Subject: Folding solar panel for our power stations

Hello,

We sell portable power stations to campers and field crews, and need a folding solar panel to go with them. Customers will also charge 12 V batteries and phones from it. We expect to sell 20,000 a year.

In full sun (1000 W/m2) it should deliver 120 W at about 18 V, through a socket for our leads, which end in a 5.5 x 2.1 mm barrel plug, centre positive. It also needs two USB-A ports, each giving 5 V at 2.4 A at the same time. Shade on one part must not stop the rest, and a battery left connected overnight must not discharge back through the cells.

Folded, it has to slide into a van locker of 650 x 420 x 50 mm, including anything that sticks out. It should weigh no more than 4.5 kg and be carried in one hand. People snatch and swing these things, so whatever the hand holds must take 120 N.

In use it should stand by itself on level ground, with its face at a fixed angle between 30 and 60 degrees to the ground. Customers can peg or guy it down, and it should then stay up in a 10 m/s wind from any side. It should also hang from a van or a fence.

It will live outdoors, in showers and strong sun, from -40 C in winter to +70 C on a panel in summer. The cells must not be exposed when it is folded. Any housing round the electronics must be of a UL 94 V-0 material.

Please send us your proposal, and tell us plainly where it falls short.

Regards

---

## What 120 W at 18 V asks for

Cells of 22% in the layout below would give 129 W, of which film, ribbons, diodes and wires leave about 114 W at the socket, 6 W short. I use 23.5%, which costs more. With the same share lost, 120 W needs 120 / (1000 x 0.235 x 114 / 129) = 0.578 m2 of cells. A strip gives about 0.59 V under load at 25 C, and 34 in series give 20 V: 18 V, a diode's drop and 1.5 V in hand for warm cells.

I use strips of 156.75 x 27.5 mm, rated 1.72 A. Four strings of 34 have 0.586 m2 and give 4 x 20 x 1.72 = 138 W before losses.

## Fitting the cells into the locker

| Layout | Result at the brief's limits |
|---|---|
| Two large panels | Each needs 0.289 m2 of cells alone, more than the locker's 650 x 420 face |
| Three panels | Area fits, but a zigzag of three leaves one cell face outside, and folding them like a letter presses one face against another panel's back |
| **Four panels in a row** | Fits, with every cell face inward |
| Four panels with 3.2 mm glass | 0.72 m2 x 8 kg/m2 = 5.8 kg of glass alone |

Within a panel, one column of 34 strips at 29 mm pitch would be 986 mm long. Three columns do not divide 34 strips evenly, and would bring plus and minus out at opposite ends. Two columns of 17 give a laminate of 346 x 522.5 mm, with 14.75 mm of bare rim beside the cells for sewing.

The row folds like a W: the outer pairs close face to face and the middle fold turns back to back. A tapered flap wraps one edge of the stack, and a strap comes round the other edge onto it.

## Shade and batteries at night

All panels in series would give about 80 V, so they are in parallel. Shade on one then costs at most a quarter of the output. A bypass diode across each column limits a shaded strip to about 10 V in reverse (16 x 0.59 V plus the diode). A blocking diode on each panel stops the others, or a battery, from feeding it.

The last fold carries 3 x 1.72 = 5.2 A, and 6.9 A enters the output box. The wires are fine-stranded, 0.8 mm2, rated 12 A. Each runs 80 mm along a fold while crossing it, which keeps its bends gentle.

## Stiff panels, soft folds

Cells 0.2 mm thick cannot bend, so only cloth does. Each laminate is 2.5 mm: a 1.2 mm board, two 0.55 mm encapsulant sheets round the cells and a 0.2 mm film. With foam and rear cloth it is 4.5 mm.

- The outer folds' cloth must span 10 mm when shut; 15 mm is free.
- The middle fold also encloses a stowed leg, and its outer cloth spans 14.5 mm; 20 mm is free.
- The spine spans about 26 mm; 40 mm is free.

## Standing up

Legs on the two end panels alone would leave the middle two hanging from cloth folds. A third leg, behind panel 2, carries the middle. Only this one lies inside the folded stack, where it takes 4.5 mm with its catch tapes.

The row leans at 45 degrees on its lower edge. Each leg swings out 60 degrees on a cloth hinge until a strap is taut. In still air a leg bears on average 39 N x 187 / 356 mm / 3 = 6.8 N. A 10 m/s wind on the face adds about 63 N x 264 / 356 / 3 = 15.6 N. The leg behind panel 4 also carries the flap and half of panel 3, about 45% of the row instead of a third, so it bears up to 30 N. The aluminium strip in each leg, 56 x 1.5 mm, buckles at about 127 N (pi2 x 70,000 x 15.75 / 293²).

Loops near the corners take pegs, guys or hooks.

## The output box

The box is 95.4 x 61.4 x 16.5 mm and sits behind panel 4, on the outside of the folded pack. A cloth pocket, zipped on three sides, shelters it. The sockets face down the slope. Four 6 mm screws hold lid, circuit board and base together and stop 0.8 mm short of the laminate.

## Materials and processes at 20,000 a year

| Pieces | Material | Process, and what it asks |
|---|---|---|
| Backing boards | Black phenolic laminate | Routed; rounded corners, one outline for all four |
| Encapsulant, front film | Clear EVA, PET | Steel-rule die; plain outlines |
| Tab ribbons | Solder-coated copper, 2 x 0.15 mm | Kinked and cut by the stringer; one section |
| Bus, link and tap ribbons | Solder-coated copper, dark faced | Sheared from the reel; the tap is varnished except at its ends |
| Mats | Closed-cell foam, 1.5 mm | Steel-rule die |
| Back, flap, legs' cloth, pocket | Coated 600D polyester | Steel-rule die, hot creases, sewing |
| Binding, fold tapes, handle | Polyester tape, webbing | Cut to length, folded or creased hot where needed |
| Flap stiffener | ABS, 2 mm | Steel-rule die; clear of the seams |
| Leg stiffeners | Aluminium 5052-H32 | Blanked in one stroke; brushed edges |
| Box base and lid | PC V0 | Two-plate moulds; draft, and ports open to the rim |
| Circuit board | FR4, 1.2 mm | Etched, assembled, varnished |

Bought: cells, diodes, DC socket (24 V, 8 A), screws, zip, hook-and-loop tape, silicone and the battery lead.

## Building it face down

1. Solder the strings and ribbons; lay up and laminate each panel, then add its diodes.
2. Make up legs, flap, pocket and strap, and sew them to the flat back. This sets the fold gaps.
3. Lay the laminates face down in a jig. Bed the box base, fit the board, solder the wires and pot the junctions.
4. Screw on the lid; add the mats and the back.
5. Sew on the fold tapes, bind the edges and tack on the loops.

## Verdict against the brief

| Target | Verdict |
|---|---|
| 120 W at 18 V | Not shown yet. With the cells at 25 C, as panels are usually rated, I estimate 138 x 114 / 129 = 122 W, at about 19 V, at the socket. That is only 2 W in hand, and still to be measured; if it falls short, the cells must be larger or better. Cells at 50 C give about 8% less, 112 W: **missed when warm**, unless you accept a rating at 25 C |
| 5.5 x 2.1 mm plug | Met for fit; short-circuit current is typically 6% above the working 6.9 A, so 7.3 A, and the 8 A socket has only 10% in hand over that, short of the 25% usual for solar. The circuit board's tracks, not drawn yet, must take plus to the centre pin |
| 12 V batteries | Not met yet: it needs a battery lead, which is not in the model and still has to be chosen; its plug depends on the DC socket, still open below |
| Two USB ports at 2.4 A | **Missed in heat**: at full load the sockets are estimated to pass their 85 C limit above about 40 C air; below that, to be tested. The model has their ports, but not yet the USB sockets and converters |
| Shade; battery at night | Met for the cells; the idle converters and lamp still draw a little from a battery |
| 650 x 420 x 50 mm | Met: about 567 over the loops, 390 with the handle drawn out, 45 thick (pocket 15, stack 24.5, flap and strap 5.5) |
| 4.5 kg | Met by estimate: laminates 2.5, cloth 0.7, leg stiffeners 0.2 and the rest 0.4 make 3.8 kg, within my 4.0 kg budget; to be weighed |
| 120 N in the hand | Webbing at about 2.5 MPa; seams to be tested |
| Stands at 30 to 60 degrees | Met, 45 |
| 10 m/s wind | Legs met from the front, 30 N against 127 N, with the lower loops pegged against sliding; from behind the wind overturns it unless the upper loops are guyed, to be tested, as is wind from the ends |
| Hangs | Four loops; seams to be tested |
| Showers, strong sun | To be tested; the box has no gasket and its sockets are open, so it relies on the zipped pocket. The front film is a UV-stabilised grade, but film and cloth still need a weathering test |
| -40 to +70 C | **Missed at the sockets**: in hard frost the open panels may reach 29 V against the DC socket's 24 V, and the USB limit above applies in heat. Laminates and solder joints have yet to be cycled over the range |
| Cells covered when folded | Met |
| V-0 housing | Met with PC V0 for the output box only if the grade is listed V-0 at 0.9 mm or less, as the base's lip thins to 0.97 mm; the battery lead's controller is to be bought in a V-0 housing too |

I accept some sag for soft folds: an estimated 7 mm at the top of the middle fold, and 12 to 25 mm at the flap's free corner when hot. The DC outlet is unregulated, so a bare 12 V battery needs a charge controller in its lead. Such a lead is to come with every panel: its controller must sit in a V-0 housing sealed against showers, take 10 A and 50 V from the panel and have settings for lead-acid and LiFePO4, with a 15 A fuse beside the battery's positive clamp. It will be carried apart from the folded panel.

## Sockets at their limits

The model that follows does not have these two changes yet, and both hold up release:

- The DC socket and your plug must carry 1.25 x 1.06 x 6.9 = 9.1 A, and the open panels' 29 V in frost. If no 5.5 x 2.1 mm pair does, would you accept another connector?
- The 5 V converters need a heat spreader that keeps the USB sockets below 85 C behind a 70 C panel. Its size has to be worked out, and may use some of the 5 mm left in the locker.

design.py (build123d, millimetres) builds the pieces and their assembly, and ends with product, the parts list, where each made piece names the folder of its shop programs. Its other words: bodies: what moves as one, the first standing still; joins: how the copies of a body hold; joints: a tree, each at 0 in the pose drawn; after: joints that move first; lifted: off the floor for this move; cables: drawn only; order: each copy with the way it comes from, and how far; show: about six seconds of the product at work; slings: cloth or cord fast to two bodies; bends: pressed aside as the other moves; limbs: a latch, tab or flap that bends as part of its piece; yearly: how many are made in a year; spec: the ratings, loads, sizes and flows of such a product.

FILE: design.py
"""Folding 120 W solar charger: four laminates in a cloth cover, leaning on three legs."""
from math import cos, degrees, radians, sin, tan

from build123d import *

# In the row, x runs along it, y up the slope from its centre line, z out of the cells' face.
LENGTH, HEIGHT, TILT = 1650, 528, 45

# Layers, from the back
CLOTH, FOAM, BOARD_T, EVA, CELL_T, FILM = 0.5, 1.5, 1.2, 0.55, 0.2, 0.2
Z_BOARD = CLOTH + FOAM
Z_MELT = Z_BOARD + BOARD_T + EVA
Z_CELL = Z_MELT - CELL_T / 2
COVER = Z_MELT + EVA + FILM
EDGE_R = COVER / 2 + CLOTH

# Panels and folds
PANEL_W, PANEL_H, CORNER_R = 346, HEIGHT - 2 * EDGE_R, 3
LAP = 8  # binding and fold tapes over the laminate's rim
SEAM_LAP, CREASE_R = 25, 1  # cloth on cloth, with two rows of stitches
NARROW_GAP, WIDE_GAP, SPINE_GAP = 15, 20, 40  # folded, their outer cloths span 10, 14.5 and 26
GAPS = (NARROW_GAP, WIDE_GAP, NARROW_GAP, SPINE_GAP)
PANEL_X = [EDGE_R + PANEL_W * (i + 0.5) + sum(GAPS[:i]) for i in range(4)]
FOLD_X = [x + (PANEL_W + gap) / 2 for x, gap in zip(PANEL_X, GAPS)]
PAIR_W = 2 * PANEL_W + NARROW_GAP

# Each panel: two columns of 17 cells in series, 20 V and 1.72 A; film, ribbons, diodes and wires leave 122 W of 138
CELL_W, CELL_L, CELL_GAP, COLUMN_GAP, ROWS, BUSBARS = 156.75, 27.5, 1.5, 3, 17, 5
COLUMN_X = (CELL_W + COLUMN_GAP) / 2
ROW_Y = [(i - (ROWS - 1) / 2) * (CELL_L + CELL_GAP) for i in range(ROWS)]
TAB_X = [(i - (BUSBARS - 1) / 2) * CELL_W / BUSBARS for i in range(BUSBARS)]
TAB_W, TAB_T, TAB_R, TAB_INSET, TAB_KINK, TAB_TAIL = 2, 0.15, 0.6, 1.5, 1, 6
TAB_Y, KINK_Y = CELL_L / 2 - TAB_INSET, (CELL_L + CELL_GAP) / 2
TAB_HEAD = [(-TAB_Y, CELL_T + TAB_T / 2), (KINK_Y - TAB_KINK / 2, CELL_T + TAB_T / 2), (KINK_Y + TAB_KINK / 2, -TAB_T / 2)]
TAB_PATH = TAB_HEAD + [(2 * KINK_Y + TAB_Y, -TAB_T / 2)]
FACE_TAB_PATH = TAB_HEAD + [(CELL_L / 2 + TAB_TAIL, -TAB_T / 2)]
BACK_TAB_L = TAB_Y + CELL_L / 2 + TAB_TAIL
BUS_W, BUS_R = 5, 0.4
BUS_Y = ROW_Y[-1] + CELL_L / 2 + CELL_GAP + BUS_W / 2
BUS_END = COLUMN_X + TAB_X[-1] + TAB_W

# Junction behind each panel's top: minus, the middle of the string and plus come through a slot
PAD_X, PAD_END, PAD_LAP, PAD_RAMP, PAD_SLOT, SLOT_R = 13, 230, 3, 1, (36, 6), 2
BUS_EDGE, BUS_START = BUS_Y - BUS_W / 2, PAD_X - BUS_W / 2
SLOT_Y = BUS_EDGE + PAD_RAMP
TERMINAL_PATH = [(PAD_END, Z_BOARD - CELL_T / 2), (BUS_EDGE - PAD_RAMP, Z_BOARD - CELL_T / 2),
                 (BUS_EDGE, Z_CELL - CELL_T / 2), (BUS_EDGE + PAD_LAP, Z_CELL - CELL_T / 2)]
TAP_W, TAP_L = 1.5, 2 * (BUS_EDGE + PAD_LAP)
TAP_LEAN = degrees(CELL_T / TAP_L)  # one end laps the link ribbon, the other the middle terminal
DIODE_BODY, DIODE_LEADS, BYPASS_Y, BLOCKING_Y = (5, 4, 0.75), (12, 2, 0.2), 237, 226
POTTING, POTTING_Y = (52, 42), 236
MAT_TOP, MAT_NOTCH = 212, (35, 92)  # the wires run above the mats, and through a notch at their corners
WIRE_D, WIRE_TURN, WIRE_SLANT = 1.5, 10, 80  # a wire runs 80 along each fold while it crosses it, and so bends to R20 or more

# Flap and spine, from the edge of panel 4
FLAP_T, HEM, HEM_RELIEF, SEAM_ROOM = 3.5, 10, 0.3, 12
STIFFENER_T, STIFFENER_R = FLAP_T - 3 * CLOTH, 5
FLAP_X, FLAP_ROOT = PANEL_X[3] + PANEL_W / 2, 10
FLAP_L, FLAP_H, FLAP_SHOULDER, FLAP_TIP = LENGTH - FLAP_X - FLAP_T / 2, 518, 128, 136
FLAP_OUTLINE = [(FLAP_ROOT, -FLAP_H / 2), (FLAP_SHOULDER, -FLAP_H / 2), (FLAP_L, -FLAP_TIP / 2),
                (FLAP_L, FLAP_TIP / 2), (FLAP_SHOULDER, FLAP_H / 2), (FLAP_ROOT, FLAP_H / 2)]
SPINE_W = SEAM_LAP + SPINE_GAP - FLAP_ROOT

# Hanging loops, and the handle on the spine
LOOP_W, LOOP_BAND, LOOP_T, LOOP_REACH, LOOP_TAB, LOOP_X = 26, 6, 0.5, 22, 14, 40
HANDLE_W, HANDLE_T, HANDLE_R = 25, 1.5, 6
HANDLE_SPAN, HANDLE_GRIP, HANDLE_RISE, HANDLE_TAB = 160, 130, 22, 40  # a hand draws it out to 30
HANDLE_HALF = [(HANDLE_GRIP / 2, -HANDLE_RISE), (HANDLE_SPAN / 2, -HANDLE_T / 2), (HANDLE_SPAN / 2 + HANDLE_TAB, -HANDLE_T / 2)]
HANDLE_PATH = [(-y, z) for y, z in HANDLE_HALF[::-1]] + HANDLE_HALF

# Legs behind panels 1, 2 and 4, each set toward the middle of the row
ENDS = ((0, -1), (3, 1))  # each outer panel and its outward side
LEG_X, LEG_Y, LEG_ANGLE = 85, 150, 60
PROPS = ((0, LEG_X), (1, LEG_X), (3, -LEG_X))
LEG_W, LEG_START, HINGE_TAB = 76, 4, 30
LEG_CORE, LEG_CORE_R, LEG_SEAM = 1.5, 5, 10
STRAP_W, STRAP_AT, STRAP_TAB = 20, 170, 30
TAPE_W, TAPE_L, TAPE_T = 20, 60, 1
LEG_T = LEG_CORE + 2 * CLOTH
LEG_OFF = (CLOTH + LEG_T) / 2
AXIS_Z = PANEL_H / 2 * sin(radians(TILT)) - COVER / 2 * cos(radians(TILT)) + EDGE_R + LOOP_T
CREASE_Z = AXIS_Z + LEG_Y * sin(radians(TILT)) - CLOTH / 2 * cos(radians(TILT))
LEG_L = (CREASE_Z - LEG_OFF * cos(radians(TILT + LEG_ANGLE)) - LEG_T / 2) / sin(radians(TILT + LEG_ANGLE))
LEG_SHUT, CATCH_AT = LEG_ANGLE - 0.3, 275  # laid flat on its hook-and-loop catch


def down_leg(distance):
    """A point on the leg's inner face, from the crease of its hinge."""
    return -distance * cos(radians(LEG_ANGLE)), -distance * sin(radians(LEG_ANGLE))


HINGE_PATH = [(HINGE_TAB, 0), (0, 0), down_leg(LEG_START + HINGE_TAB)]
STRAP_PATH = [(-STRAP_AT - STRAP_TAB, 0), (-STRAP_AT, 0), down_leg(STRAP_AT), down_leg(STRAP_AT + STRAP_TAB)]
LEG_ROOM = LEG_T + 2 * TAPE_T
STACK = 4 * (COVER + CLOTH) + LEG_ROOM  # folded: four panels, and a leg between the middle two

# Closing strap from panel 4, round the folds and onto the flap; open, it is parked behind panel 3
BELT_W, BELT_TAB, BELT_WRAP, BELT_CATCH = 25, 40, 36, 165
BELT_TAPE = -BELT_WRAP - PANEL_W - SPINE_GAP + BELT_CATCH
BELT_Z = -2 * TAPE_T - CLOTH / 2
BELT_PATH = [(BELT_TAB, -CLOTH / 2), (BELT_TAPE + TAPE_L, -CLOTH / 2), (BELT_TAPE + TAPE_L - TAPE_W, BELT_Z),
             (BELT_TAPE - TAPE_L / 2 - TAPE_W, BELT_Z)]

# Output box, z up from its glued face, sockets toward -y, down the slope
BOX_X, BOX_Y, BOX_PLAY = 75, 150, 1
PCB_L, PCB_W, PCB_T, PCB_R, PCB_Z, PCB_HOLE = 90, 56, 1.2, 3, 4.4, 2.7
WALL, FLOOR, INSIDE_R, PLAY, DRAFT, PIN_DRAFT = 2.2, 1.6, 0.6, 0.5, 3, 1
BOX_L, BOX_W, BOX_H, BOX_R = PCB_L + 2 * (WALL + PLAY), PCB_W + 2 * (WALL + PLAY), 16.5, 5
SPLIT_Z, LIP_W, LIP_H, LIP_PLAY, RIM_GAP = PCB_Z + 0.2, 1.05, 1, 0.15, 0.3
SCREW_XY = [(sx * (PCB_L / 2 - 6.5), sy * (PCB_W / 2 - 6.5)) for sx in (-1, 1) for sy in (-1, 1)]
BOSS_D, PILOT_D, WELL_D, WELL_WALL = 5, 1.85, 5, 1.2
SCREW_D, SCREW_L, SCREW_HEAD_D, SCREW_HEAD_H = 2.2, 6, 4.2, 1.8  # the blunt tips stay clear of the laminate under the box
PCB_TOP = PCB_Z + PCB_T
LID_Z = SPLIT_Z + RIM_GAP  # the lid's wells bear on the board, and its rim stands clear
USB_X, USB_PORT = (-22, 1), (15.4, 8)  # round the sockets for USB-A plugs of 12 x 4.5
JACK_X, JACK_PORT = 23, (12, 9.3)  # round the socket for a 5.5 x 2.1 barrel plug
USB_Y, JACK_Y, JACK_PEG, JACK_PEG_D = 17, 17.2, 9, 1.6  # pin rows that bring the mouths into the wall
JACK_BODY, JACK_BORE, JACK_PIN, JACK_DEPTH = (10, 13, 9), 5.9, 2, 9.5  # for the 5.5 x 2.1 x 9.5 barrel plug
JACK_LEGS = [(0, 0, 3, 0), (0, -6, 2.3, 0), (-4.5, -7, 2.5, 90), (4.5, -7, 2.5, 90)]
JACK_SLOT, JACK_LEG_L, JACK_LEG_PLAY = 1, 3, 0.3
LED_X, LED_Y, LED_PORT = -10.5, 23.5, (3.4, 3.7)  # the lamp looks out between the USB sockets
LEAD_XY, LEAD_PITCH, LEAD_HOLE, LEAD_SLOT = (40.5, 5), 5.4, 1.75, (11, 9)

# Pocket over the box, from its creased side; a zip makes its other three walls, so that it opens like a book
POCKET_X, POCKET_Y, POCKET_L, POCKET_W, POCKET_R, POCKET_SEAM = 135, 40, 125, 320, 20, 10
POCKET_H = BOX_H - Z_BOARD + CLOTH
POCKET_PATH = [(-POCKET_SEAM, CLOTH / 2), (0, CLOTH / 2), (0, POCKET_H - CLOTH / 2), (POCKET_L, POCKET_H - CLOTH / 2)]
ZIP_H, ZIP_START, ZIP_SEAM, ZIP_CHAIN = (POCKET_H - CLOTH) / 2, 1.5, 8, (2, 3)
SLIDER, PULL, SLIDER_X = (14, 10, 2.5), (24, 7, 1.2), 12


def bent_strip(path, thickness, width, radius, plane=Plane.YZ):
    """A strip along a centre line, with round bends."""
    with BuildPart() as part:
        with BuildLine(plane) as centre:
            FilletPolyline(*path, radius=radius + thickness / 2)
        with BuildSketch(Plane(centre.line @ 0, x_dir=plane.z_dir, z_dir=centre.line % 0)):
            Rectangle(width, thickness)
        sweep(path=centre.line)
    return part.part


def flat(width, length, thickness):
    with BuildPart() as part:
        with BuildSketch():
            Rectangle(width, length)
        extrude(amount=thickness)
    return part.part


def doubled(length, lap=LAP, inside=COVER):
    """Cloth folded over an edge that lies along x."""
    with BuildPart() as part:
        with BuildSketch(Plane.YZ):
            with Locations((-lap, 0)):
                SlotCenterToCenter(2 * lap, inside + 2 * CLOTH)
                SlotCenterToCenter(2 * lap, inside, mode=Mode.SUBTRACT)
            split(bisect_by=Plane.YZ.offset(-lap))
        extrude(amount=length / 2, both=True)
    return part.part


def laminate_layer(thickness, slotted):
    with BuildPart() as part:
        with BuildSketch():
            RectangleRounded(PANEL_W, PANEL_H, CORNER_R)
            if slotted:
                with Locations((0, SLOT_Y)):
                    RectangleRounded(*PAD_SLOT, SLOT_R, mode=Mode.SUBTRACT)
        extrude(amount=thickness)
    return part.part


def make_backing_board():
    return laminate_layer(BOARD_T, True)


def make_rear_encapsulant():
    # In the vacuum laminator, at 145 C, the two sheets melt round cells and ribbons and into each other.
    return laminate_layer(EVA, True)


def make_front_encapsulant():
    return laminate_layer(EVA, False)


def make_front_film():
    # UV-stabilised grade
    return laminate_layer(FILM, False)


def make_cell():
    return flat(CELL_W, CELL_L, CELL_T)


def make_tab_ribbon():
    # from the face of one cell to the back of the next
    return bent_strip(TAB_PATH, TAB_T, TAB_W, TAB_R)


def make_face_tab():
    # from the face of a column's last cell to the bus ribbon
    return bent_strip(FACE_TAB_PATH, TAB_T, TAB_W, TAB_R)


def make_back_tab():
    # from the back of a column's first cell to the bus ribbon
    return flat(TAB_W, BACK_TAB_L, TAB_T)


def make_link_ribbon():
    # puts the two columns in series
    return flat(2 * BUS_END, BUS_W, CELL_T)


def make_bus_ribbon():
    # minus on the left column, plus on the right
    return flat(BUS_END - BUS_START, BUS_W, CELL_T)


def make_tap_ribbon():
    # from the link ribbon up between the columns, for the bypass diodes; insulated all round but for its laps
    return flat(TAP_W, TAP_L, CELL_T)


def make_terminal_ribbon():
    # through the slot and down the board's back
    return bent_strip(TERMINAL_PATH, CELL_T, BUS_W, BUS_R)


def make_diode():
    # anode toward -x; z = 0 is the board's back, and the flat leads lie on the terminals
    with BuildPart() as part:
        Box(*DIODE_BODY, align=(Align.CENTER, Align.CENTER, Align.MAX))
        with Locations((0, 0, -CELL_T)):
            Box(*DIODE_LEADS, align=(Align.CENTER, Align.CENTER, Align.MAX))
    return part.part


# A bypass diode across each column, and a blocking diode on the plus terminal
DIODES = [Pos(side * PAD_X / 2, BYPASS_Y, Z_BOARD) for side in (-1, 1)] + [Pos(PAD_X, BLOCKING_Y, Z_BOARD) * Rot(0, 0, -90)]
TERMINALS = [Pos(side * PAD_X, 0, 0) for side in (-1, 0, 1)]


def make_terminal_potting():
    # fills the slot, lies 0.75 deep over diodes and joints with 5 of land all round, and grips the wires
    with BuildPart() as part:
        with BuildSketch(Plane.XY.offset(CLOTH)):
            with Locations((0, POTTING_Y)):
                RectangleRounded(*POTTING, CORNER_R)
        extrude(amount=FOAM)
        with BuildSketch(Plane.XY.offset(Z_BOARD)):
            with Locations((0, SLOT_Y)):
                RectangleRounded(*PAD_SLOT, SLOT_R)
        extrude(amount=BOARD_T)
        add([place * make_terminal_ribbon() for place in TERMINALS] + [place * make_diode() for place in DIODES], mode=Mode.SUBTRACT)
    return part.part


def make_foam_mat():
    with BuildPart() as part:
        with BuildSketch():
            with Locations((0, MAT_TOP)):
                RectangleRounded(PANEL_W, MAT_TOP + PANEL_H / 2, CORNER_R, align=(Align.CENTER, Align.MAX))
                with GridLocations(PANEL_W, 0, 2, 1):
                    RectangleRounded(2 * MAT_NOTCH[0], 2 * MAT_NOTCH[1], CORNER_R, mode=Mode.SUBTRACT)
        extrude(amount=FOAM)
    return part.part


def make_box_mat():
    # open round the output box and along its leads
    with BuildPart() as part:
        add(make_foam_mat())
        with BuildSketch():
            with Locations((BOX_X + BOX_L / 2 + BOX_PLAY, BOX_Y - BOX_W / 2 - BOX_PLAY)):
                RectangleRounded(BOX_X + BOX_L / 2, PANEL_H / 2, BOX_R, align=(Align.MAX, Align.MIN))
        extrude(amount=FOAM, mode=Mode.SUBTRACT)
    return part.part


def make_rear_cloth():
    # the back is one cloth, drawn here as a cloth behind each panel and a lapped band behind each fold
    return flat(PANEL_W, PANEL_H, CLOTH)


def make_box_cloth():
    # rear cloth of panel 4, with a window for the output box
    with BuildPart() as part:
        add(make_rear_cloth())
        with BuildSketch():
            with Locations((BOX_X, BOX_Y)):
                RectangleRounded(BOX_L + BOX_PLAY, BOX_W + BOX_PLAY, BOX_R)
        extrude(amount=CLOTH, mode=Mode.SUBTRACT)
    return part.part


def make_fold_band():
    # the hinge: it runs unbroken behind a fold, and laps both rear cloths
    return flat(WIDE_GAP + 2 * SEAM_LAP, PANEL_H - 2 * LAP, CLOTH)


def make_spine():
    # laps the back of panel 4, and doubles the flap's cloth under the handle
    return flat(SPINE_W, FLAP_H, CLOTH)


def make_narrow_fold():
    # woven tape over the fold's face; the ends of tapes and bands are caught under the binding, and drawn flush with it
    return flat(NARROW_GAP + 2 * LAP, PANEL_H - 2 * LAP, CLOTH)


def make_wide_fold():
    return flat(WIDE_GAP + 2 * LAP, PANEL_H - 2 * LAP, CLOTH)


def make_edge_binding():
    # one run of tape round the row, drawn in lengths that each cross one fold at most
    return doubled(PAIR_W - LAP + EDGE_R)


def make_fold_binding():
    return doubled(WIDE_GAP + 2 * LAP)


def make_end_binding():
    return doubled(PANEL_H - 2 * LAP)


def make_hanging_loop():
    # bar-tacked behind binding and cloth, it turns forward round the edge; narrow webbing laid in a U, cut here as one flat U
    with BuildPart() as part:
        with BuildSketch(Plane.XZ) as arms:
            with Locations((0, -EDGE_R)), GridLocations(LOOP_W - LOOP_BAND, 0, 2, 1):
                Rectangle(LOOP_BAND, LOOP_T, align=(Align.CENTER, Align.MAX))
        extrude(arms.sketch, amount=LOOP_TAB)
        revolve(arms.sketch, Axis.X, TILT)
        with BuildSketch(Plane(Rot(TILT, 0, 0) * Pos(0, 0, -EDGE_R - LOOP_T))):
            SlotOverall(2 * LOOP_REACH, LOOP_W, rotation=90)
            SlotOverall(2 * (LOOP_REACH - LOOP_BAND), LOOP_W - 2 * LOOP_BAND, rotation=90, mode=Mode.SUBTRACT)
            split(bisect_by=Plane.XZ, keep=Keep.BOTTOM)
        extrude(amount=LOOP_T)
    return part.part


def make_handle():
    # box-stitched through both cloths of the spine
    return bent_strip(HANDLE_PATH, HANDLE_T, HANDLE_W, HANDLE_R)


def make_closing_strap():
    return bent_strip(BELT_PATH, CLOTH, BELT_W, CREASE_R, Plane.XZ)


def flap_layer(thickness, start):
    with BuildPart() as part:
        with BuildSketch():
            Polygon(*FLAP_OUTLINE, align=None)
            split(bisect_by=Plane.YZ.offset(start))
        extrude(amount=thickness)
    return part.part


def make_flap_lining():
    return flap_layer(CLOTH, SPINE_GAP)


def flap_hems():
    """Each hemmed edge: its plane (x along it, y inward), its length and the mitres at its ends."""
    corners = [Vector(p) for p in FLAP_OUTLINE]
    edges = [b - a for a, b in zip(corners, corners[1:])]
    mitres = [0] + [HEM * tan(radians(a.get_angle(b) / 2)) for a, b in zip(edges, edges[1:])] + [0]
    return [(Plane(corners[i], x_dir=e, z_dir=(0, 0, 1)), e.length, mitres[i], mitres[i + 1]) for i, e in enumerate(edges)]


def make_flap_cloth():
    # turned over the lining's edges and hemmed on the back
    with BuildPart() as part:
        with Locations((0, 0, FLAP_T - CLOTH)):
            add(flap_layer(CLOTH, 0))
        for plane, length, first, last in flap_hems():
            start, end = HEM_RELIEF, length - HEM_RELIEF
            with BuildSketch(Plane(plane.from_local_coords((start, 0, FLAP_T / 2)), x_dir=plane.y_dir, z_dir=plane.x_dir)):
                Circle(FLAP_T / 2)
                Circle(FLAP_T / 2 - CLOTH, mode=Mode.SUBTRACT)
                split(bisect_by=Plane.YZ, keep=Keep.BOTTOM)
            extrude(amount=end - start)
            with BuildSketch(plane):
                Polygon((start, 0), (end, 0), (end - last, HEM), (start + first, HEM), align=None)
            extrude(amount=CLOTH)
    return part.part


def make_flap_stiffener():
    # stops short of the seams round it, where the needle meets only cloth
    with BuildPart() as part:
        with BuildSketch() as sketch:
            Polygon(*FLAP_OUTLINE, align=None)
            offset(amount=-SEAM_ROOM, kind=Kind.INTERSECTION)
            split(bisect_by=Plane.YZ.offset(SPINE_GAP + SEAM_ROOM))
            fillet(sketch.vertices(), STIFFENER_R)
        extrude(amount=STIFFENER_T)
    return part.part


def make_leg_stiffener():
    # from the foot; it leaves room for the sleeve's seams
    with BuildPart() as part:
        with BuildSketch():
            RectangleRounded(LEG_W - 2 * LEG_SEAM, LEG_L - LEG_START - LEG_SEAM / 2, LEG_CORE_R, align=(Align.CENTER, Align.MAX))
        extrude(amount=LEG_CORE)
    return part.part


def make_leg_sleeve():
    # doubled over at the foot, and stitched shut round the stiffener once hinge, strap and tape are on
    return doubled(LEG_W, LEG_L - LEG_START, LEG_CORE)


def make_leg_hinge():
    return bent_strip(HINGE_PATH, CLOTH, LEG_W, CREASE_R)


def make_leg_strap():
    # taut when the leg is out
    return bent_strip(STRAP_PATH, CLOTH, STRAP_W, CREASE_R)


def pocket_plan(inset, start):
    """The pocket seen from behind, moved in by inset, from x = start on."""
    with BuildSketch() as sketch:
        RectangleRounded(2 * (POCKET_L - inset), POCKET_W - 2 * inset, POCKET_R - inset)
        split(bisect_by=Plane.YZ.offset(start))
    return sketch.sketch


def make_pocket():
    # one flat cloth with two creases: seam, side wall and cover
    with BuildPart() as part:
        add(bent_strip(POCKET_PATH, CLOTH, POCKET_W, CREASE_R, Plane.XZ))
        extrude(pocket_plan(0, -POCKET_SEAM), amount=POCKET_H, mode=Mode.INTERSECT)
    return part.part

def make_zip_tape():
    # one half of the zip: its seam allowance turned in, its tape upright, and its row of teeth
    with BuildPart() as part:
        for width, z, height in ((ZIP_SEAM, 0, CLOTH), (CLOTH, 0, ZIP_H), (ZIP_CHAIN[0], ZIP_H - ZIP_CHAIN[1], ZIP_CHAIN[1])):
            with BuildSketch(Plane.XY.offset(z)):
                add(pocket_plan(0, ZIP_START))
                add(pocket_plan(width, ZIP_START), mode=Mode.SUBTRACT)
            extrude(amount=height)
    return part.part


def make_zip_slider():
    # it shuts the zip at the lower edge, where the leads come out; only its outer half and pull are drawn
    with BuildPart() as part:
        with BuildSketch(Plane.XZ):
            RectangleRounded(*SLIDER[:2], SLIDER[2])
        extrude(amount=SLIDER[2])
        with BuildSketch(Plane.XZ.offset(SLIDER[2])):
            SlotOverall(*PULL[:2], align=(Align.MIN, Align.CENTER))
        extrude(amount=PULL[2])
    return part.part


def make_tape():
    with BuildPart() as part:
        Box(TAPE_L, TAPE_W, TAPE_T, align=Align.CENTER)
    return part.part

def box_room(inset, start, end, corner=0):
    """The box's outline moved in by inset at the height start, drafted toward the height end."""
    with BuildPart() as part:
        with BuildSketch(Plane.XY.offset(start)):
            RectangleRounded(BOX_L - 2 * inset, BOX_W - 2 * inset, BOX_R - inset)
        extrude(amount=end - start, taper=DRAFT)
        if corner:
            fillet(part.edges().filter_by_position(Axis.Z, end - 0.01, end + 0.01), corner)
    return part.part


def boss_roots(part, z):
    return [edge for edge in part.edges().filter_by_position(Axis.Z, z - 0.01, z + 0.01) if edge.is_closed]


def base_room():
    return box_room(WALL - LIP_H * tan(radians(DRAFT)) / 2, SPLIT_Z + LIP_H, FLOOR, INSIDE_R)


def make_box_base():
    # bedded on the backing board of panel 4 in silicone, which also pots and grips the leads
    with BuildPart() as part:
        add(box_room(0, SPLIT_Z, 0))
        add(box_room(WALL - LIP_W, SPLIT_Z, SPLIT_Z + LIP_H))
        add(base_room(), mode=Mode.SUBTRACT)
        with BuildSketch(Plane.XY.offset(PCB_Z)):
            with Locations(*SCREW_XY):
                Circle(BOSS_D / 2)
        extrude(amount=FLOOR - PCB_Z, taper=-PIN_DRAFT)
        fillet(boss_roots(part, FLOOR), INSIDE_R)
        with Locations(*[(x, y, PCB_Z) for x, y in SCREW_XY]):
            Hole(PILOT_D / 2)
        with BuildSketch():  # the leads pass under the wall and rise to the board
            with Locations((BOX_L / 2, LEAD_XY[1])):
                RectangleRounded(2 * LEAD_SLOT[0], LEAD_SLOT[1], 2)
        extrude(amount=FLOOR, taper=DRAFT, mode=Mode.SUBTRACT)
    return part.part


def lid_ports():
    """The notches round the sockets and the lamp, open to the lid's rim."""
    with BuildPart() as part:
        with BuildSketch(Plane.XZ.offset(BOX_W / 2 - 2 * WALL)):
            for x, (width, height) in [(x, USB_PORT) for x in USB_X] + [(JACK_X, JACK_PORT), (LED_X, LED_PORT)]:
                with Locations((x, SPLIT_Z)):
                    rise = PCB_TOP + height - SPLIT_Z
                    Trapezoid(width + 2 * rise * tan(radians(PIN_DRAFT)), rise, 90 - PIN_DRAFT, align=(Align.CENTER, Align.MIN))
        extrude(amount=2 * WALL)
    return part.part


def lid_wells():
    """The recesses for the screws' heads."""
    with BuildPart() as part:
        with BuildSketch(Plane.XY.offset(PCB_TOP + WELL_WALL)):
            with Locations(*SCREW_XY):
                Circle(WELL_D / 2)
        extrude(amount=BOX_H, taper=-PIN_DRAFT)
    return part.part


def make_box_lid():
    # four screws draw it onto the board and the base
    with BuildPart() as part:
        add(box_room(0, LID_Z, BOX_H, FLOOR))
        add(box_room(WALL, LID_Z, BOX_H - FLOOR, INSIDE_R), mode=Mode.SUBTRACT)
        add(box_room(WALL - LIP_W - LIP_PLAY, LID_Z, LID_Z + LIP_H), mode=Mode.SUBTRACT)
        add(lid_ports(), mode=Mode.SUBTRACT)
        with BuildSketch(Plane.XY.offset(PCB_TOP)):
            with Locations(*SCREW_XY):
                Circle(WELL_D / 2 + WELL_WALL)
        extrude(amount=BOX_H - FLOOR - PCB_TOP, taper=-PIN_DRAFT)
        fillet(boss_roots(part, BOX_H - FLOOR), INSIDE_R)
        add(lid_wells(), mode=Mode.SUBTRACT)
        with Locations(*[(x, y, BOX_H) for x, y in SCREW_XY]):
            Hole(PCB_HOLE / 2)
    return part.part


def socket_legs(play):
    """The DC socket's two terminals and two anchors; without play, their slots in the board."""
    with BuildSketch() as sketch:
        for x, y, length, turn in JACK_LEGS:
            with Locations((x, y)):
                SlotOverall(length - play, JACK_SLOT - play, rotation=turn)
    return sketch.sketch


def make_circuit_board():
    with BuildPart() as part:
        with BuildSketch():
            RectangleRounded(PCB_L, PCB_W, PCB_R)
            with Locations(*SCREW_XY):
                Circle(PCB_HOLE / 2, mode=Mode.SUBTRACT)
            with Locations(LEAD_XY), GridLocations(0, LEAD_PITCH, 1, 2):
                Circle(LEAD_HOLE / 2, mode=Mode.SUBTRACT)
            with Locations((JACK_X, -JACK_Y - JACK_PEG)):
                Circle(JACK_PEG_D / 2, mode=Mode.SUBTRACT)
            with Locations((JACK_X, -JACK_Y)):
                add(socket_legs(0), mode=Mode.SUBTRACT)
        extrude(amount=PCB_T)
    return part.part


def make_dc_socket():
    # origin at its centre-pin terminal; the mouth faces -y
    width, length, height = JACK_BODY
    with BuildPart() as part:
        with Locations((0, 1, 0)):
            Box(width, length, height, align=(Align.CENTER, Align.MAX, Align.MIN))
        with BuildSketch(Plane.XZ.offset(length - 1)):
            with Locations((0, height / 2)):
                Circle(JACK_BORE / 2)
                Circle(JACK_PIN / 2, mode=Mode.SUBTRACT)
        extrude(amount=-JACK_DEPTH, mode=Mode.SUBTRACT)
        extrude(socket_legs(JACK_LEG_PLAY), amount=-JACK_LEG_L)
    return part.part


def make_box_screw():
    with BuildPart() as part:
        Cylinder(SCREW_HEAD_D / 2, SCREW_HEAD_H, align=(Align.CENTER, Align.CENTER, Align.MIN))
        fillet(part.edges().sort_by(Axis.Z)[-1], SCREW_HEAD_H / 2)
        Cylinder(SCREW_D / 2, SCREW_L, align=(Align.CENTER, Align.CENTER, Align.MAX))
    return part.part


# Places; the row leans back by TILT on its lower edge and the two loops under it
ROW = Pos(0, 0, AXIS_Z) * Rot(TILT, 0, 0)
PANELS = [ROW * Pos(x, 0, 0) for x in PANEL_X]
FOLDS = [ROW * Pos(x, 0, 0) for x in FOLD_X]
COLUMNS = [panel * Rot(0, 0, turn) * Pos(-COLUMN_X, 0, Z_CELL) for panel in PANELS for turn in (0, 180)]
BACK_TABS = [column * Pos(x, 0, 0) for column in COLUMNS for x in TAB_X]
EDGES = [Rot(0, 0, turn) * Pos(0, PANEL_H / 2, COVER / 2) for turn in (0, 180)]
FLAP = ROW * Pos(FLAP_X, 0, -FLAP_T)
CREASES = [PANELS[i] * Pos(x, LEG_Y, -CLOTH / 2) for i, x in PROPS]
FEET = [crease * Rot(LEG_ANGLE, 0, 0) * Pos(0, -LEG_L, -LEG_OFF) * Rot(0, 0, 180) for crease in CREASES]
BELT = PANELS[3] * Pos(-PANEL_W / 2, 0, 0)
POCKET = PANELS[3] * Pos(POCKET_X, POCKET_Y, 0) * Rot(0, 180, 0)
BOX = PANELS[3] * Pos(BOX_X, BOX_Y, Z_BOARD) * Rot(0, 180, 0)

if __name__ == "__main__":
    board, rear_eva, front_eva, film = make_backing_board(), make_rear_encapsulant(), make_front_encapsulant(), make_front_film()
    cell, tab, face_tab, back_tab = make_cell(), make_tab_ribbon(), make_face_tab(), make_back_tab()
    link, bus, tap, terminal = make_link_ribbon(), make_bus_ribbon(), make_tap_ribbon(), make_terminal_ribbon()
    diode, potting, mat, narrow_fold = make_diode(), make_terminal_potting(), make_foam_mat(), make_narrow_fold()
    rear_cloth, band = make_rear_cloth(), make_fold_band()
    edge_binding, fold_binding, end_binding = make_edge_binding(), make_fold_binding(), make_end_binding()
    loop, tape, zip_tape, screw = make_hanging_loop(), make_tape(), make_zip_tape(), make_box_screw()
    stiffener, leg_sleeve, hinge, strap = make_leg_stiffener(), make_leg_sleeve(), make_leg_hinge(), make_leg_strap()
    assembly = Compound(children=[
        *[p * Pos(0, 0, Z_BOARD) * board for p in PANELS],  # Backing board
        *[p * Pos(0, 0, Z_MELT - EVA) * rear_eva for p in PANELS],  # Rear encapsulant
        *[c * Pos(0, y, 0) * cell for c in COLUMNS for y in ROW_Y],  # Solar cell
        *[c * Pos(x, y, 0) * tab for c in COLUMNS for y in ROW_Y[:-1] for x in TAB_X],  # Tab ribbon
        *[c * Pos(x, ROW_Y[-1], 0) * face_tab for c in COLUMNS for x in TAB_X],  # Face tab
        *[place * Pos(0, ROW_Y[0] + TAB_Y - BACK_TAB_L / 2, -TAB_T) * back_tab for place in BACK_TABS],  # Back tab
        *[p * Pos(0, -BUS_Y, Z_CELL) * link for p in PANELS],  # Link ribbon
        *[p * Pos(side * (BUS_START + BUS_END) / 2, BUS_Y, Z_CELL) * bus for p in PANELS for side in (-1, 1)],  # Bus ribbon
        *[p * Pos(0, 0, Z_CELL + CELL_T / 2) * Rot(-TAP_LEAN, 0, 0) * tap for p in PANELS],  # Tap ribbon
        *[p * place * terminal for p in PANELS for place in TERMINALS],  # Terminal ribbon
        *[p * Pos(0, 0, Z_MELT) * front_eva for p in PANELS],  # Front encapsulant
        *[p * Pos(0, 0, COVER - FILM) * film for p in PANELS],  # Front film
        *[p * place * diode for p in PANELS for place in DIODES],  # Diode
        *[p * potting for p in PANELS],  # Terminal potting
        *[p * Pos(0, 0, CLOTH) * mat for p in PANELS[:3]],  # Foam mat
        PANELS[3] * Pos(0, 0, CLOTH) * make_box_mat(),  # Box mat-1
        *[p * rear_cloth for p in PANELS[:3]],  # Rear cloth
        PANELS[3] * make_box_cloth(),  # Box cloth-1
        *[fold * Pos(0, 0, -CLOTH) * band for fold in FOLDS[:3]],  # Fold band
        *[FOLDS[i] * Pos(0, 0, COVER) * narrow_fold for i in (0, 2)],  # Narrow fold
        FOLDS[1] * Pos(0, 0, COVER) * make_wide_fold(),  # Wide fold-1
        *[FOLDS[i] * Pos((i - 1) * (LAP + EDGE_R) / 2, 0, 0) * edge * edge_binding for i in (0, 2) for edge in EDGES],  # Edge binding
        *[FOLDS[1] * edge * fold_binding for edge in EDGES],  # Fold binding
        *[PANELS[i] * Rot(0, 0, -90 * side) * Pos(0, PANEL_W / 2, COVER / 2) * end_binding for i, side in ENDS],  # End binding
        *[PANELS[i] * Pos(side * (PANEL_W / 2 - LOOP_X), 0, 0) * edge * loop for i, side in ENDS for edge in EDGES],  # Hanging loop
        FLAP * make_flap_cloth(),  # Flap cloth-1
        FLAP * Pos(0, 0, CLOTH) * make_flap_lining(),  # Flap lining-1
        FLAP * Pos(0, 0, 2 * CLOTH) * make_flap_stiffener(),  # Flap stiffener-1
        ROW * Pos(FLAP_X - SEAM_LAP + SPINE_W / 2, 0, -2 * CLOTH) * make_spine(),  # Spine-1
        FOLDS[3] * Pos(0, 0, -2 * CLOTH) * make_handle(),  # Handle-1
        *[foot * Pos(0, 0, -LEG_CORE / 2) * stiffener for foot in FEET],  # Leg stiffener
        *[foot * leg_sleeve for foot in FEET],  # Leg sleeve
        *[crease * hinge for crease in CREASES],  # Leg hinge
        *[crease * strap for crease in CREASES],  # Leg strap
        *[crease * Pos(0, -CATCH_AT, (CLOTH - TAPE_T) / 2) * tape for crease in CREASES],  # Loop tape
        *[foot * Pos(0, CATCH_AT - LEG_L, (LEG_T + TAPE_T) / 2) * tape for foot in FEET],  # Hook tape
        BELT * make_closing_strap(),  # Closing strap-1
        BELT * Pos(BELT_TAPE, 0, -TAPE_T - TAPE_T / 2) * tape,  # Hook tape-4
        BELT * Pos(BELT_TAPE, 0, -TAPE_T / 2) * tape,  # Loop tape-4
        FLAP * Pos(BELT_CATCH, 0, CLOTH - TAPE_T / 2) * tape,  # Loop tape-5
        POCKET * make_pocket(),  # Pocket-1
        *[POCKET * place * zip_tape for place in (Pos(), Pos(0, 0, 2 * ZIP_H) * Rot(180, 0, 0))],  # Zip tape
        POCKET * Pos(SLIDER_X, -POCKET_W / 2, ZIP_H) * make_zip_slider(),  # Zip slider-1
        BOX * make_box_base(),  # Box base-1
        BOX * Pos(0, 0, PCB_Z) * make_circuit_board(),  # Circuit board-1
        BOX * Pos(JACK_X, -JACK_Y, PCB_TOP) * make_dc_socket(),  # DC socket-1
        BOX * make_box_lid(),  # Box lid-1
        *[BOX * Pos(x, y, PCB_TOP + WELL_WALL) * screw for x, y in SCREW_XY],  # Box screw
    ])


def point(place, *xyz):
    return list((place * Pos(*xyz)).position)


def way(place, *xyz):
    return list(Vector(point(place, *xyz)) - place.position)


def made(material, finish, *names):
    return {name: {"folder": name.lower().replace(" ", "_"), "material": material, "finish": finish} for name in names}


def copies(piece, count, group=0):
    """The names of the group-th run of count copies."""
    return [f"{piece}-{group * count + k + 1}" for k in range(count)]


OUT, BACK, UP, RIGHT = way(ROW, 0, 0, 1), way(ROW, 0, 0, -1), way(ROW, 0, 1, 0), way(ROW, 1, 0, 0)
DOWN, LEFT = way(ROW, 0, -1, 0), way(ROW, -1, 0, 0)
REAR = copies("Rear cloth", 3) + ["Box cloth-1"]
MATS = copies("Foam mat", 3) + ["Box mat-1"]
FOLD_TAPES = ["Narrow fold-1", "Wide fold-1", "Narrow fold-2"]
BANDS = copies("Fold band", 3)
BINDINGS = [copies("Edge binding", 2), copies("Fold binding", 2), copies("Edge binding", 2, 1)]
BODY = [f"panel {i + 1}" for i in range(4)]
bodies, joins, order, slings = {name: [] for name in BODY[::-1]}, [], [], []


def put(names, side=OUT, travel=20):
    return {"put": names, "from": side, "travel": travel}


def join(kind, first, *others):
    joins.extend([first, other, kind] for other in others)


def column_layers(c):
    """Ribbons and cells of one column in the order of stringing, each soldered to the layer before."""
    layers = [copies("Back tab", BUSBARS, c)]
    for row in range(ROWS):
        ribbons = copies("Tab ribbon", BUSBARS, c * (ROWS - 1) + row) if row < ROWS - 1 else copies("Face tab", BUSBARS, c)
        join("solder", f"Solar cell-{c * ROWS + row + 1}", *layers[-1], *ribbons)
        layers += [[f"Solar cell-{c * ROWS + row + 1}"], ribbons]
    return layers


for i, body in enumerate(BODY):
    n = i + 1
    left, right = column_layers(2 * i), column_layers(2 * i + 1)
    buses, terminals, diodes = copies("Bus ribbon", 2, i), copies("Terminal ribbon", 3, i), copies("Diode", 3, i)
    join("solder", f"Link ribbon-{n}", *left[0], *right[-1], f"Tap ribbon-{n}")
    join("solder", buses[0], *left[-1], terminals[0])
    join("solder", buses[1], *right[0], terminals[2])
    join("solder", terminals[0], diodes[0])
    join("solder", terminals[1], f"Tap ribbon-{n}", *diodes[:2])
    join("solder", terminals[2], *diodes[1:])
    join("glue", f"Rear encapsulant-{n}", f"Backing board-{n}", f"Front encapsulant-{n}", *copies("Solar cell", 2 * ROWS, i))
    join("glue", f"Front encapsulant-{n}", f"Front film-{n}", *copies("Solar cell", 2 * ROWS, i))
    join("glue", MATS[i], f"Backing board-{n}", REAR[i])
    join("glue", f"Terminal potting-{n}", f"Backing board-{n}")
    strings, tee = [a + b for a, b in zip(left, right)] + [buses], [f"Link ribbon-{n}", f"Tap ribbon-{n}"]
    order += [{"group": f"link {n}", "steps": [put([ribbon]) for ribbon in tee]},
              {"group": f"strings {n}", "steps": [put(layer) for layer in strings + [[f"@link {n}"]]]},
              {"group": f"laminate {n}", "steps": [
                  put([f"Backing board-{n}"]), put([f"Rear encapsulant-{n}"]), put([f"@strings {n}"]), put(terminals, BACK),
                  put([f"Front encapsulant-{n}"]), put([f"Front film-{n}"]), put(diodes, BACK)]}]
    bodies[body] += sum(strings, tee) + terminals + diodes + [MATS[i], REAR[i]] + [
        f"{piece}-{n}" for piece in ("Backing board", "Rear encapsulant", "Front encapsulant", "Front film", "Terminal potting")]

# The seams of tapes and binding go through the laminate's bare rim, outside the ribbons and wires.
for i in range(3):
    cloths = [BANDS[i], FOLD_TAPES[i], *BINDINGS[i]]
    bodies[BODY[i + 1]] += cloths
    slings += [[cloth, BODY[i], BODY[i + 1]] for cloth in cloths]
    for cloth in [FOLD_TAPES[i], *BINDINGS[i]]:
        join("sew", cloth, f"Front film-{i + 1}", f"Front film-{i + 2}")
    for cloth in [BANDS[i], *BINDINGS[i]]:
        join("sew", cloth, REAR[i], REAR[i + 1])
for k, (i, _) in enumerate(ENDS):
    bodies[BODY[i]] += [f"End binding-{k + 1}", *copies("Hanging loop", 2, k)]
    join("sew", f"End binding-{k + 1}", REAR[i], f"Front film-{i + 1}")
    for loop_copy, binding in zip(copies("Hanging loop", 2, k), BINDINGS[2 * k]):
        join("sew", loop_copy, binding, REAR[i])


def hinge_of(name, on, moves, at, axis, cloth, reach=180, **more):
    return {"name": name, "type": "hinge", "on": on, "moves": moves, "at": at, "axis": axis, "range": [0, reach],
            "flexes": cloth, "lifted": True, **more}


# It is picked up and folded by hand like a W, cells inward; the flap wraps one edge of the stack and the strap the other.
# Cloth has no fixed axis and bends both ways; each hinge is the turn that folds it
SHUT = {"first fold": 180, "middle fold": 180, "third fold": 180}
STOWED = {f"leg {n}": LEG_SHUT for n in (1, 2, 3)}
WRAPPED = {"spine": 90, "flap": 90}
joints = [hinge_of("third fold", BODY[3], BODY[2], point(FOLDS[2], 0, 0, COVER + CLOTH), UP, BANDS[2]),
          hinge_of("middle fold", BODY[2], BODY[1], point(FOLDS[1], 0, 0, -LEG_ROOM / 2), DOWN, BANDS[1],
                   after={"third fold": 180, **STOWED}),
          hinge_of("first fold", BODY[1], BODY[0], point(FOLDS[0], 0, 0, COVER + CLOTH), UP, BANDS[0]),
          hinge_of("spine", BODY[3], "spine", point(FOLDS[3], -STACK / 2 - CLOTH, 0, -CLOTH), DOWN, "Spine-1", 90),
          hinge_of("flap", "spine", "flap", point(FOLDS[3], STACK / 2 + CLOTH, 0, -CLOTH), DOWN, "Flap cloth-1", 90)]
for k, (i, _) in enumerate(PROPS):
    n = k + 1
    sewn_on = [f"Leg hinge-{n}", f"Leg strap-{n}"]
    bodies[f"leg {n}"] = [f"Leg stiffener-{n}", f"Leg sleeve-{n}", f"Hook tape-{n}"]
    bodies[BODY[i]] += [*sewn_on, f"Loop tape-{n}"]
    join("glue", f"Leg sleeve-{n}", f"Leg stiffener-{n}")
    join("sew", f"Leg sleeve-{n}", *sewn_on, f"Hook tape-{n}")
    join("sew", REAR[i], *sewn_on, f"Loop tape-{n}")
    slings += [[cloth, BODY[i], f"leg {n}"] for cloth in sewn_on]
    joints.append(hinge_of(f"leg {n}", BODY[i], f"leg {n}", point(CREASES[k], 0, 0, 0), LEFT, f"Leg hinge-{n}", LEG_SHUT))
    order.append({"group": f"leg {n}", "steps": [put([f"Leg sleeve-{n}"]), put([*sewn_on, f"Hook tape-{n}"], way(FEET[k], 0, 0, 1)),
                                                 put([f"Leg stiffener-{n}"], RIGHT, 80)]})

bodies["spine"] = ["Spine-1", "Handle-1", "Flap cloth-1"]
bodies["flap"] = ["Flap lining-1", "Flap stiffener-1", "Loop tape-5"]
bodies[BODY[2]] += ["Loop tape-4"]
slings += [["Spine-1", BODY[3], "spine"], ["Flap cloth-1", "spine", "flap"]]

join("sew", "Spine-1", "Box cloth-1", "Flap cloth-1", "Handle-1")
join("sew", "Flap lining-1", "Flap cloth-1", "Loop tape-5")
join("glue", "Flap stiffener-1", "Flap lining-1", "Flap cloth-1")
join("sew", "Rear cloth-3", "Loop tape-4")
join("sew", "Box cloth-1", "Closing strap-1", "Pocket-1", "Zip tape-1")
join("sew", "Closing strap-1", "Hook tape-4")
join("sew", "Pocket-1", "Zip tape-2")
join("solder", "Circuit board-1", "DC socket-1")
join("glue", "Box base-1", "Backing board-4")

order += [
    {"group": "board", "steps": [put(["Circuit board-1"]), put(["DC socket-1"], BACK)]},
    # the flap's cloth is hemmed round its layers, not slid on
    {"group": "flap", "steps": [put(["Flap lining-1"]), put(["Loop tape-5"], BACK), put(["Flap stiffener-1"]),
                                put(["Flap cloth-1"], RIGHT, 200), put(["Spine-1"], LEFT, 30), put(["Handle-1"], BACK)]},
    {"group": "pocket", "steps": [put(["Pocket-1"]), put(["Zip tape-2"]), put(["Zip tape-1", "Zip slider-1"])]},
    {"group": "strap", "steps": [put(["Closing strap-1"]), put(["Hook tape-4"])]},
    # the back is sewn flat, which sets the gaps of the folds
    {"group": "back", "steps": [put(BANDS), put(REAR), put(copies("Loop tape", 4), BACK),
                                *[put([group], BACK) for group in ("@leg 1", "@leg 2", "@leg 3", "@strap", "@pocket", "@flap")]]},
    # the laminates lie face down in a jig; the wires are soldered to them and to the board, and then the junctions are potted
    put([f"@laminate {n}" for n in (1, 2, 3, 4)]), put(["Box base-1"], BACK), put(["@board"], BACK),
    {"put": copies("Terminal potting", 4), "in_place": "poured"},
    put(["Box lid-1"], BACK), put(copies("Box screw", 4), BACK), put(MATS, BACK), put(["@back"], BACK, 30), put(FOLD_TAPES),
    *[put([names[k]], side) for names in BINDINGS for k, side in enumerate((UP, DOWN))],
    put(["End binding-1"], LEFT), put(["End binding-2"], RIGHT, 230), put(copies("Hanging loop", 4), BACK)]


def wire(finish, *stops):
    """Fine-stranded ETFE wire, 0.8 mm2 for 12 A, through (panel, x, y) behind the backing boards, or (panel, x, y, z)."""
    spots = [Vector(point(PANELS[i], x, y, z[0] if z else Z_BOARD - WIRE_D / 2)) for i, x, y, *z in stops]
    ways = [list((b - a).normalized()) for a, b in zip(spots[:1] + spots, spots[1:] + spots[-1:])]
    return {"d": WIRE_D, "finish": finish,
            "through": [[BODY[stop[0]], list(spot), along] for stop, spot, along in zip(stops, spots, ways)]}


# The panels are in parallel. Minus passes above the diodes and plus below, so that neither crosses the other's metal.
# The wires are taped to the boards, 15 from the top seam, and the stitching of the folds skips them at marks on the tapes.
RIM = PANEL_W / 2 - LAP
MINUS = [(-PAD_X, BYPASS_Y + 6), (-PAD_X / 2, BUS_Y), (PAD_X + WIRE_TURN, BUS_Y), (PAD_X + 2 * WIRE_TURN, BYPASS_Y)]
PLUS = [(PAD_X, BLOCKING_Y - 5)]
cables = []
for k, (start, finish) in enumerate(((MINUS, "black rubber"), (PLUS, "red rubber"))):
    run, rise = start[-1][1], (k + 1) * WIRE_TURN - RIM
    low = run - WIRE_TURN - WIRE_SLANT
    cables += [wire(finish, *[(i, *spot) for spot in start + [(RIM - WIRE_TURN, run), (RIM, run - WIRE_TURN)]],
                    *[(i + 1, *spot) for spot in [(-RIM, low), (rise, low), (rise, run - WIRE_TURN), (rise + WIRE_TURN, run),
                                                  (-POTTING[0] / 2, run), start[0]]]) for i in range(3)]
    x, y = BOX_X - BOX_L / 2 - WIRE_TURN * (k + 1) / 2, BOX_Y + LEAD_XY[1] + (0.5 - k) * LEAD_PITCH
    cables.append(wire(finish, *[(3, *spot) for spot in start + [(x, MAT_TOP - WIRE_TURN), (x, y + WIRE_TURN), (BOX_X - BOX_L / 2, y)]],
                       (3, BOX_X - LEAD_XY[0], y, Z_BOARD - PCB_Z)))

ZIP = {"bought": "No. 5 coil zip, closed ends, 550 long", "material": "fabric", "finish": "black fabric"}
product = {
    "name": "folding solar panel", "yearly": 20000,
    "pieces": {
        **made("phenolic laminate", "#33323a plastic", "Backing board"),
        **made("rubber", "clear", "Rear encapsulant", "Front encapsulant"),
        **made("PET", "clear", "Front film"),
        **made("copper", "tin", "Tab ribbon", "Face tab", "Back tab", "Terminal ribbon"),
        **made("copper", "#33323a paint", "Link ribbon", "Bus ribbon", "Tap ribbon"),
        **made("foam", "dark grey foam", "Foam mat", "Box mat"),
        **made("fabric", "#232226 fabric", "Rear cloth", "Box cloth", "Fold band", "Narrow fold", "Wide fold", "Edge binding",
               "Fold binding", "End binding", "Hanging loop", "Spine", "Handle", "Flap cloth", "Flap lining",
               "Leg sleeve", "Leg hinge", "Leg strap", "Closing strap", "Pocket"),
        **made("ABS", "black plastic", "Flap stiffener"),
        **made("aluminium 5052-H32", "aluminium", "Leg stiffener"),
        **made("PC V0", "black plastic", "Box base", "Box lid"),
        **made("FR4", "green", "Circuit board"),
        "Solar cell": {"bought": "monocrystalline solar cell strip 156.75 x 27.5, 5 busbars, 23.5%, 0.59 V 1.72 A",
                       "material": "silicon", "finish": "#37363f plastic", "grams": 2},
        "Diode": {"bought": "flat Schottky diode for solar panels, 45 V 10 A",
                  "material": "copper", "finish": "black plastic", "grams": 0.1},
        "Terminal potting": {"bought": "neutral-cure silicone sealant", "material": "silicone", "finish": "black rubber"},
        "Hook tape": {"bought": "hook tape 20 x 60", "material": "fabric", "finish": "black fabric"},
        "Loop tape": {"bought": "loop tape 20 x 60", "material": "fabric", "finish": "black fabric"},
        "Zip tape": ZIP, "Zip slider": {**ZIP, "material": "zinc", "finish": "black paint"},
        "DC socket": {"bought": "DC barrel socket 5.5 x 2.1, 24 V 8 A, board mounted",
                      "material": "PBT-GF30", "finish": "black plastic", "grams": 2},
        "Box screw": {"bought": "thread-forming pan-head screw for plastics 2.2 x 6, blunt end", "material": "steel", "finish": "zinc steel",
                      "threads": [{"male": True, "d": SCREW_D, "pitch": -1, "from": [0, 0, 0], "to": [0, 0, -SCREW_L]}]}},
    "bodies": bodies, "joins": joins, "joints": joints, "slings": slings, "order": order, "cables": cables,
    "limbs": [{"name": "pocket", "of": "Pocket-1", "box": [[ZIP_START, -POCKET_W, 0], [2 * POCKET_L, POCKET_W, 2 * POCKET_H]],
               "at": point(POCKET, ZIP_START, 0, POCKET_H), "axis": DOWN, "range": [0, 135], "with": ["Zip tape-2"]},
              {"name": "strap", "of": "Closing strap-1", "box": [[-PANEL_W, -BELT_W, -BELT_W], [-BELT_WRAP / 2, BELT_W, BELT_W]],
               "at": point(BELT, -BELT_WRAP / 2, 0, (STACK + FLAP_T - CLOTH) / 2), "axis": UP, "range": [0, 180], "with": ["Hook tape-4"],
               "lifted": True, "after": {**STOWED, **SHUT, **WRAPPED}}],
    "bends": [[cloth, "Backing board-3"] for cloth in ("Leg strap-2", "Leg hinge-2")],  # panel 3 presses them flat
    "spec": {"size": [LENGTH, None, None], "grams": 4000, "volts": 18, "watts": 120, "use": "outdoor", "celsius": [-40, 70], "ambient": 65,
             "loads": [{"on": "Handle-1", "newtons": 120, "way": RIGHT}]},
    "show": [{"light": True, "move": {"pocket": 120}, "seconds": 0.5}, {"move": {"pocket": 0, "third fold": 180}, "seconds": 1},
             {"move": STOWED, "seconds": 0.4}, {"move": SHUT, "seconds": 1}, {"move": WRAPPED, "seconds": 0.5},
             {"move": {"strap": 180}, "seconds": 0.5}, {"move": dict.fromkeys([*WRAPPED, "strap"], 0), "seconds": 0.5},
             {"move": {"middle fold": 0, "first fold": 0}, "seconds": 0.8}, {"move": dict.fromkeys(STOWED, 0), "seconds": 0.3},
             {"move": {"third fold": 0}, "seconds": 0.9}],
}
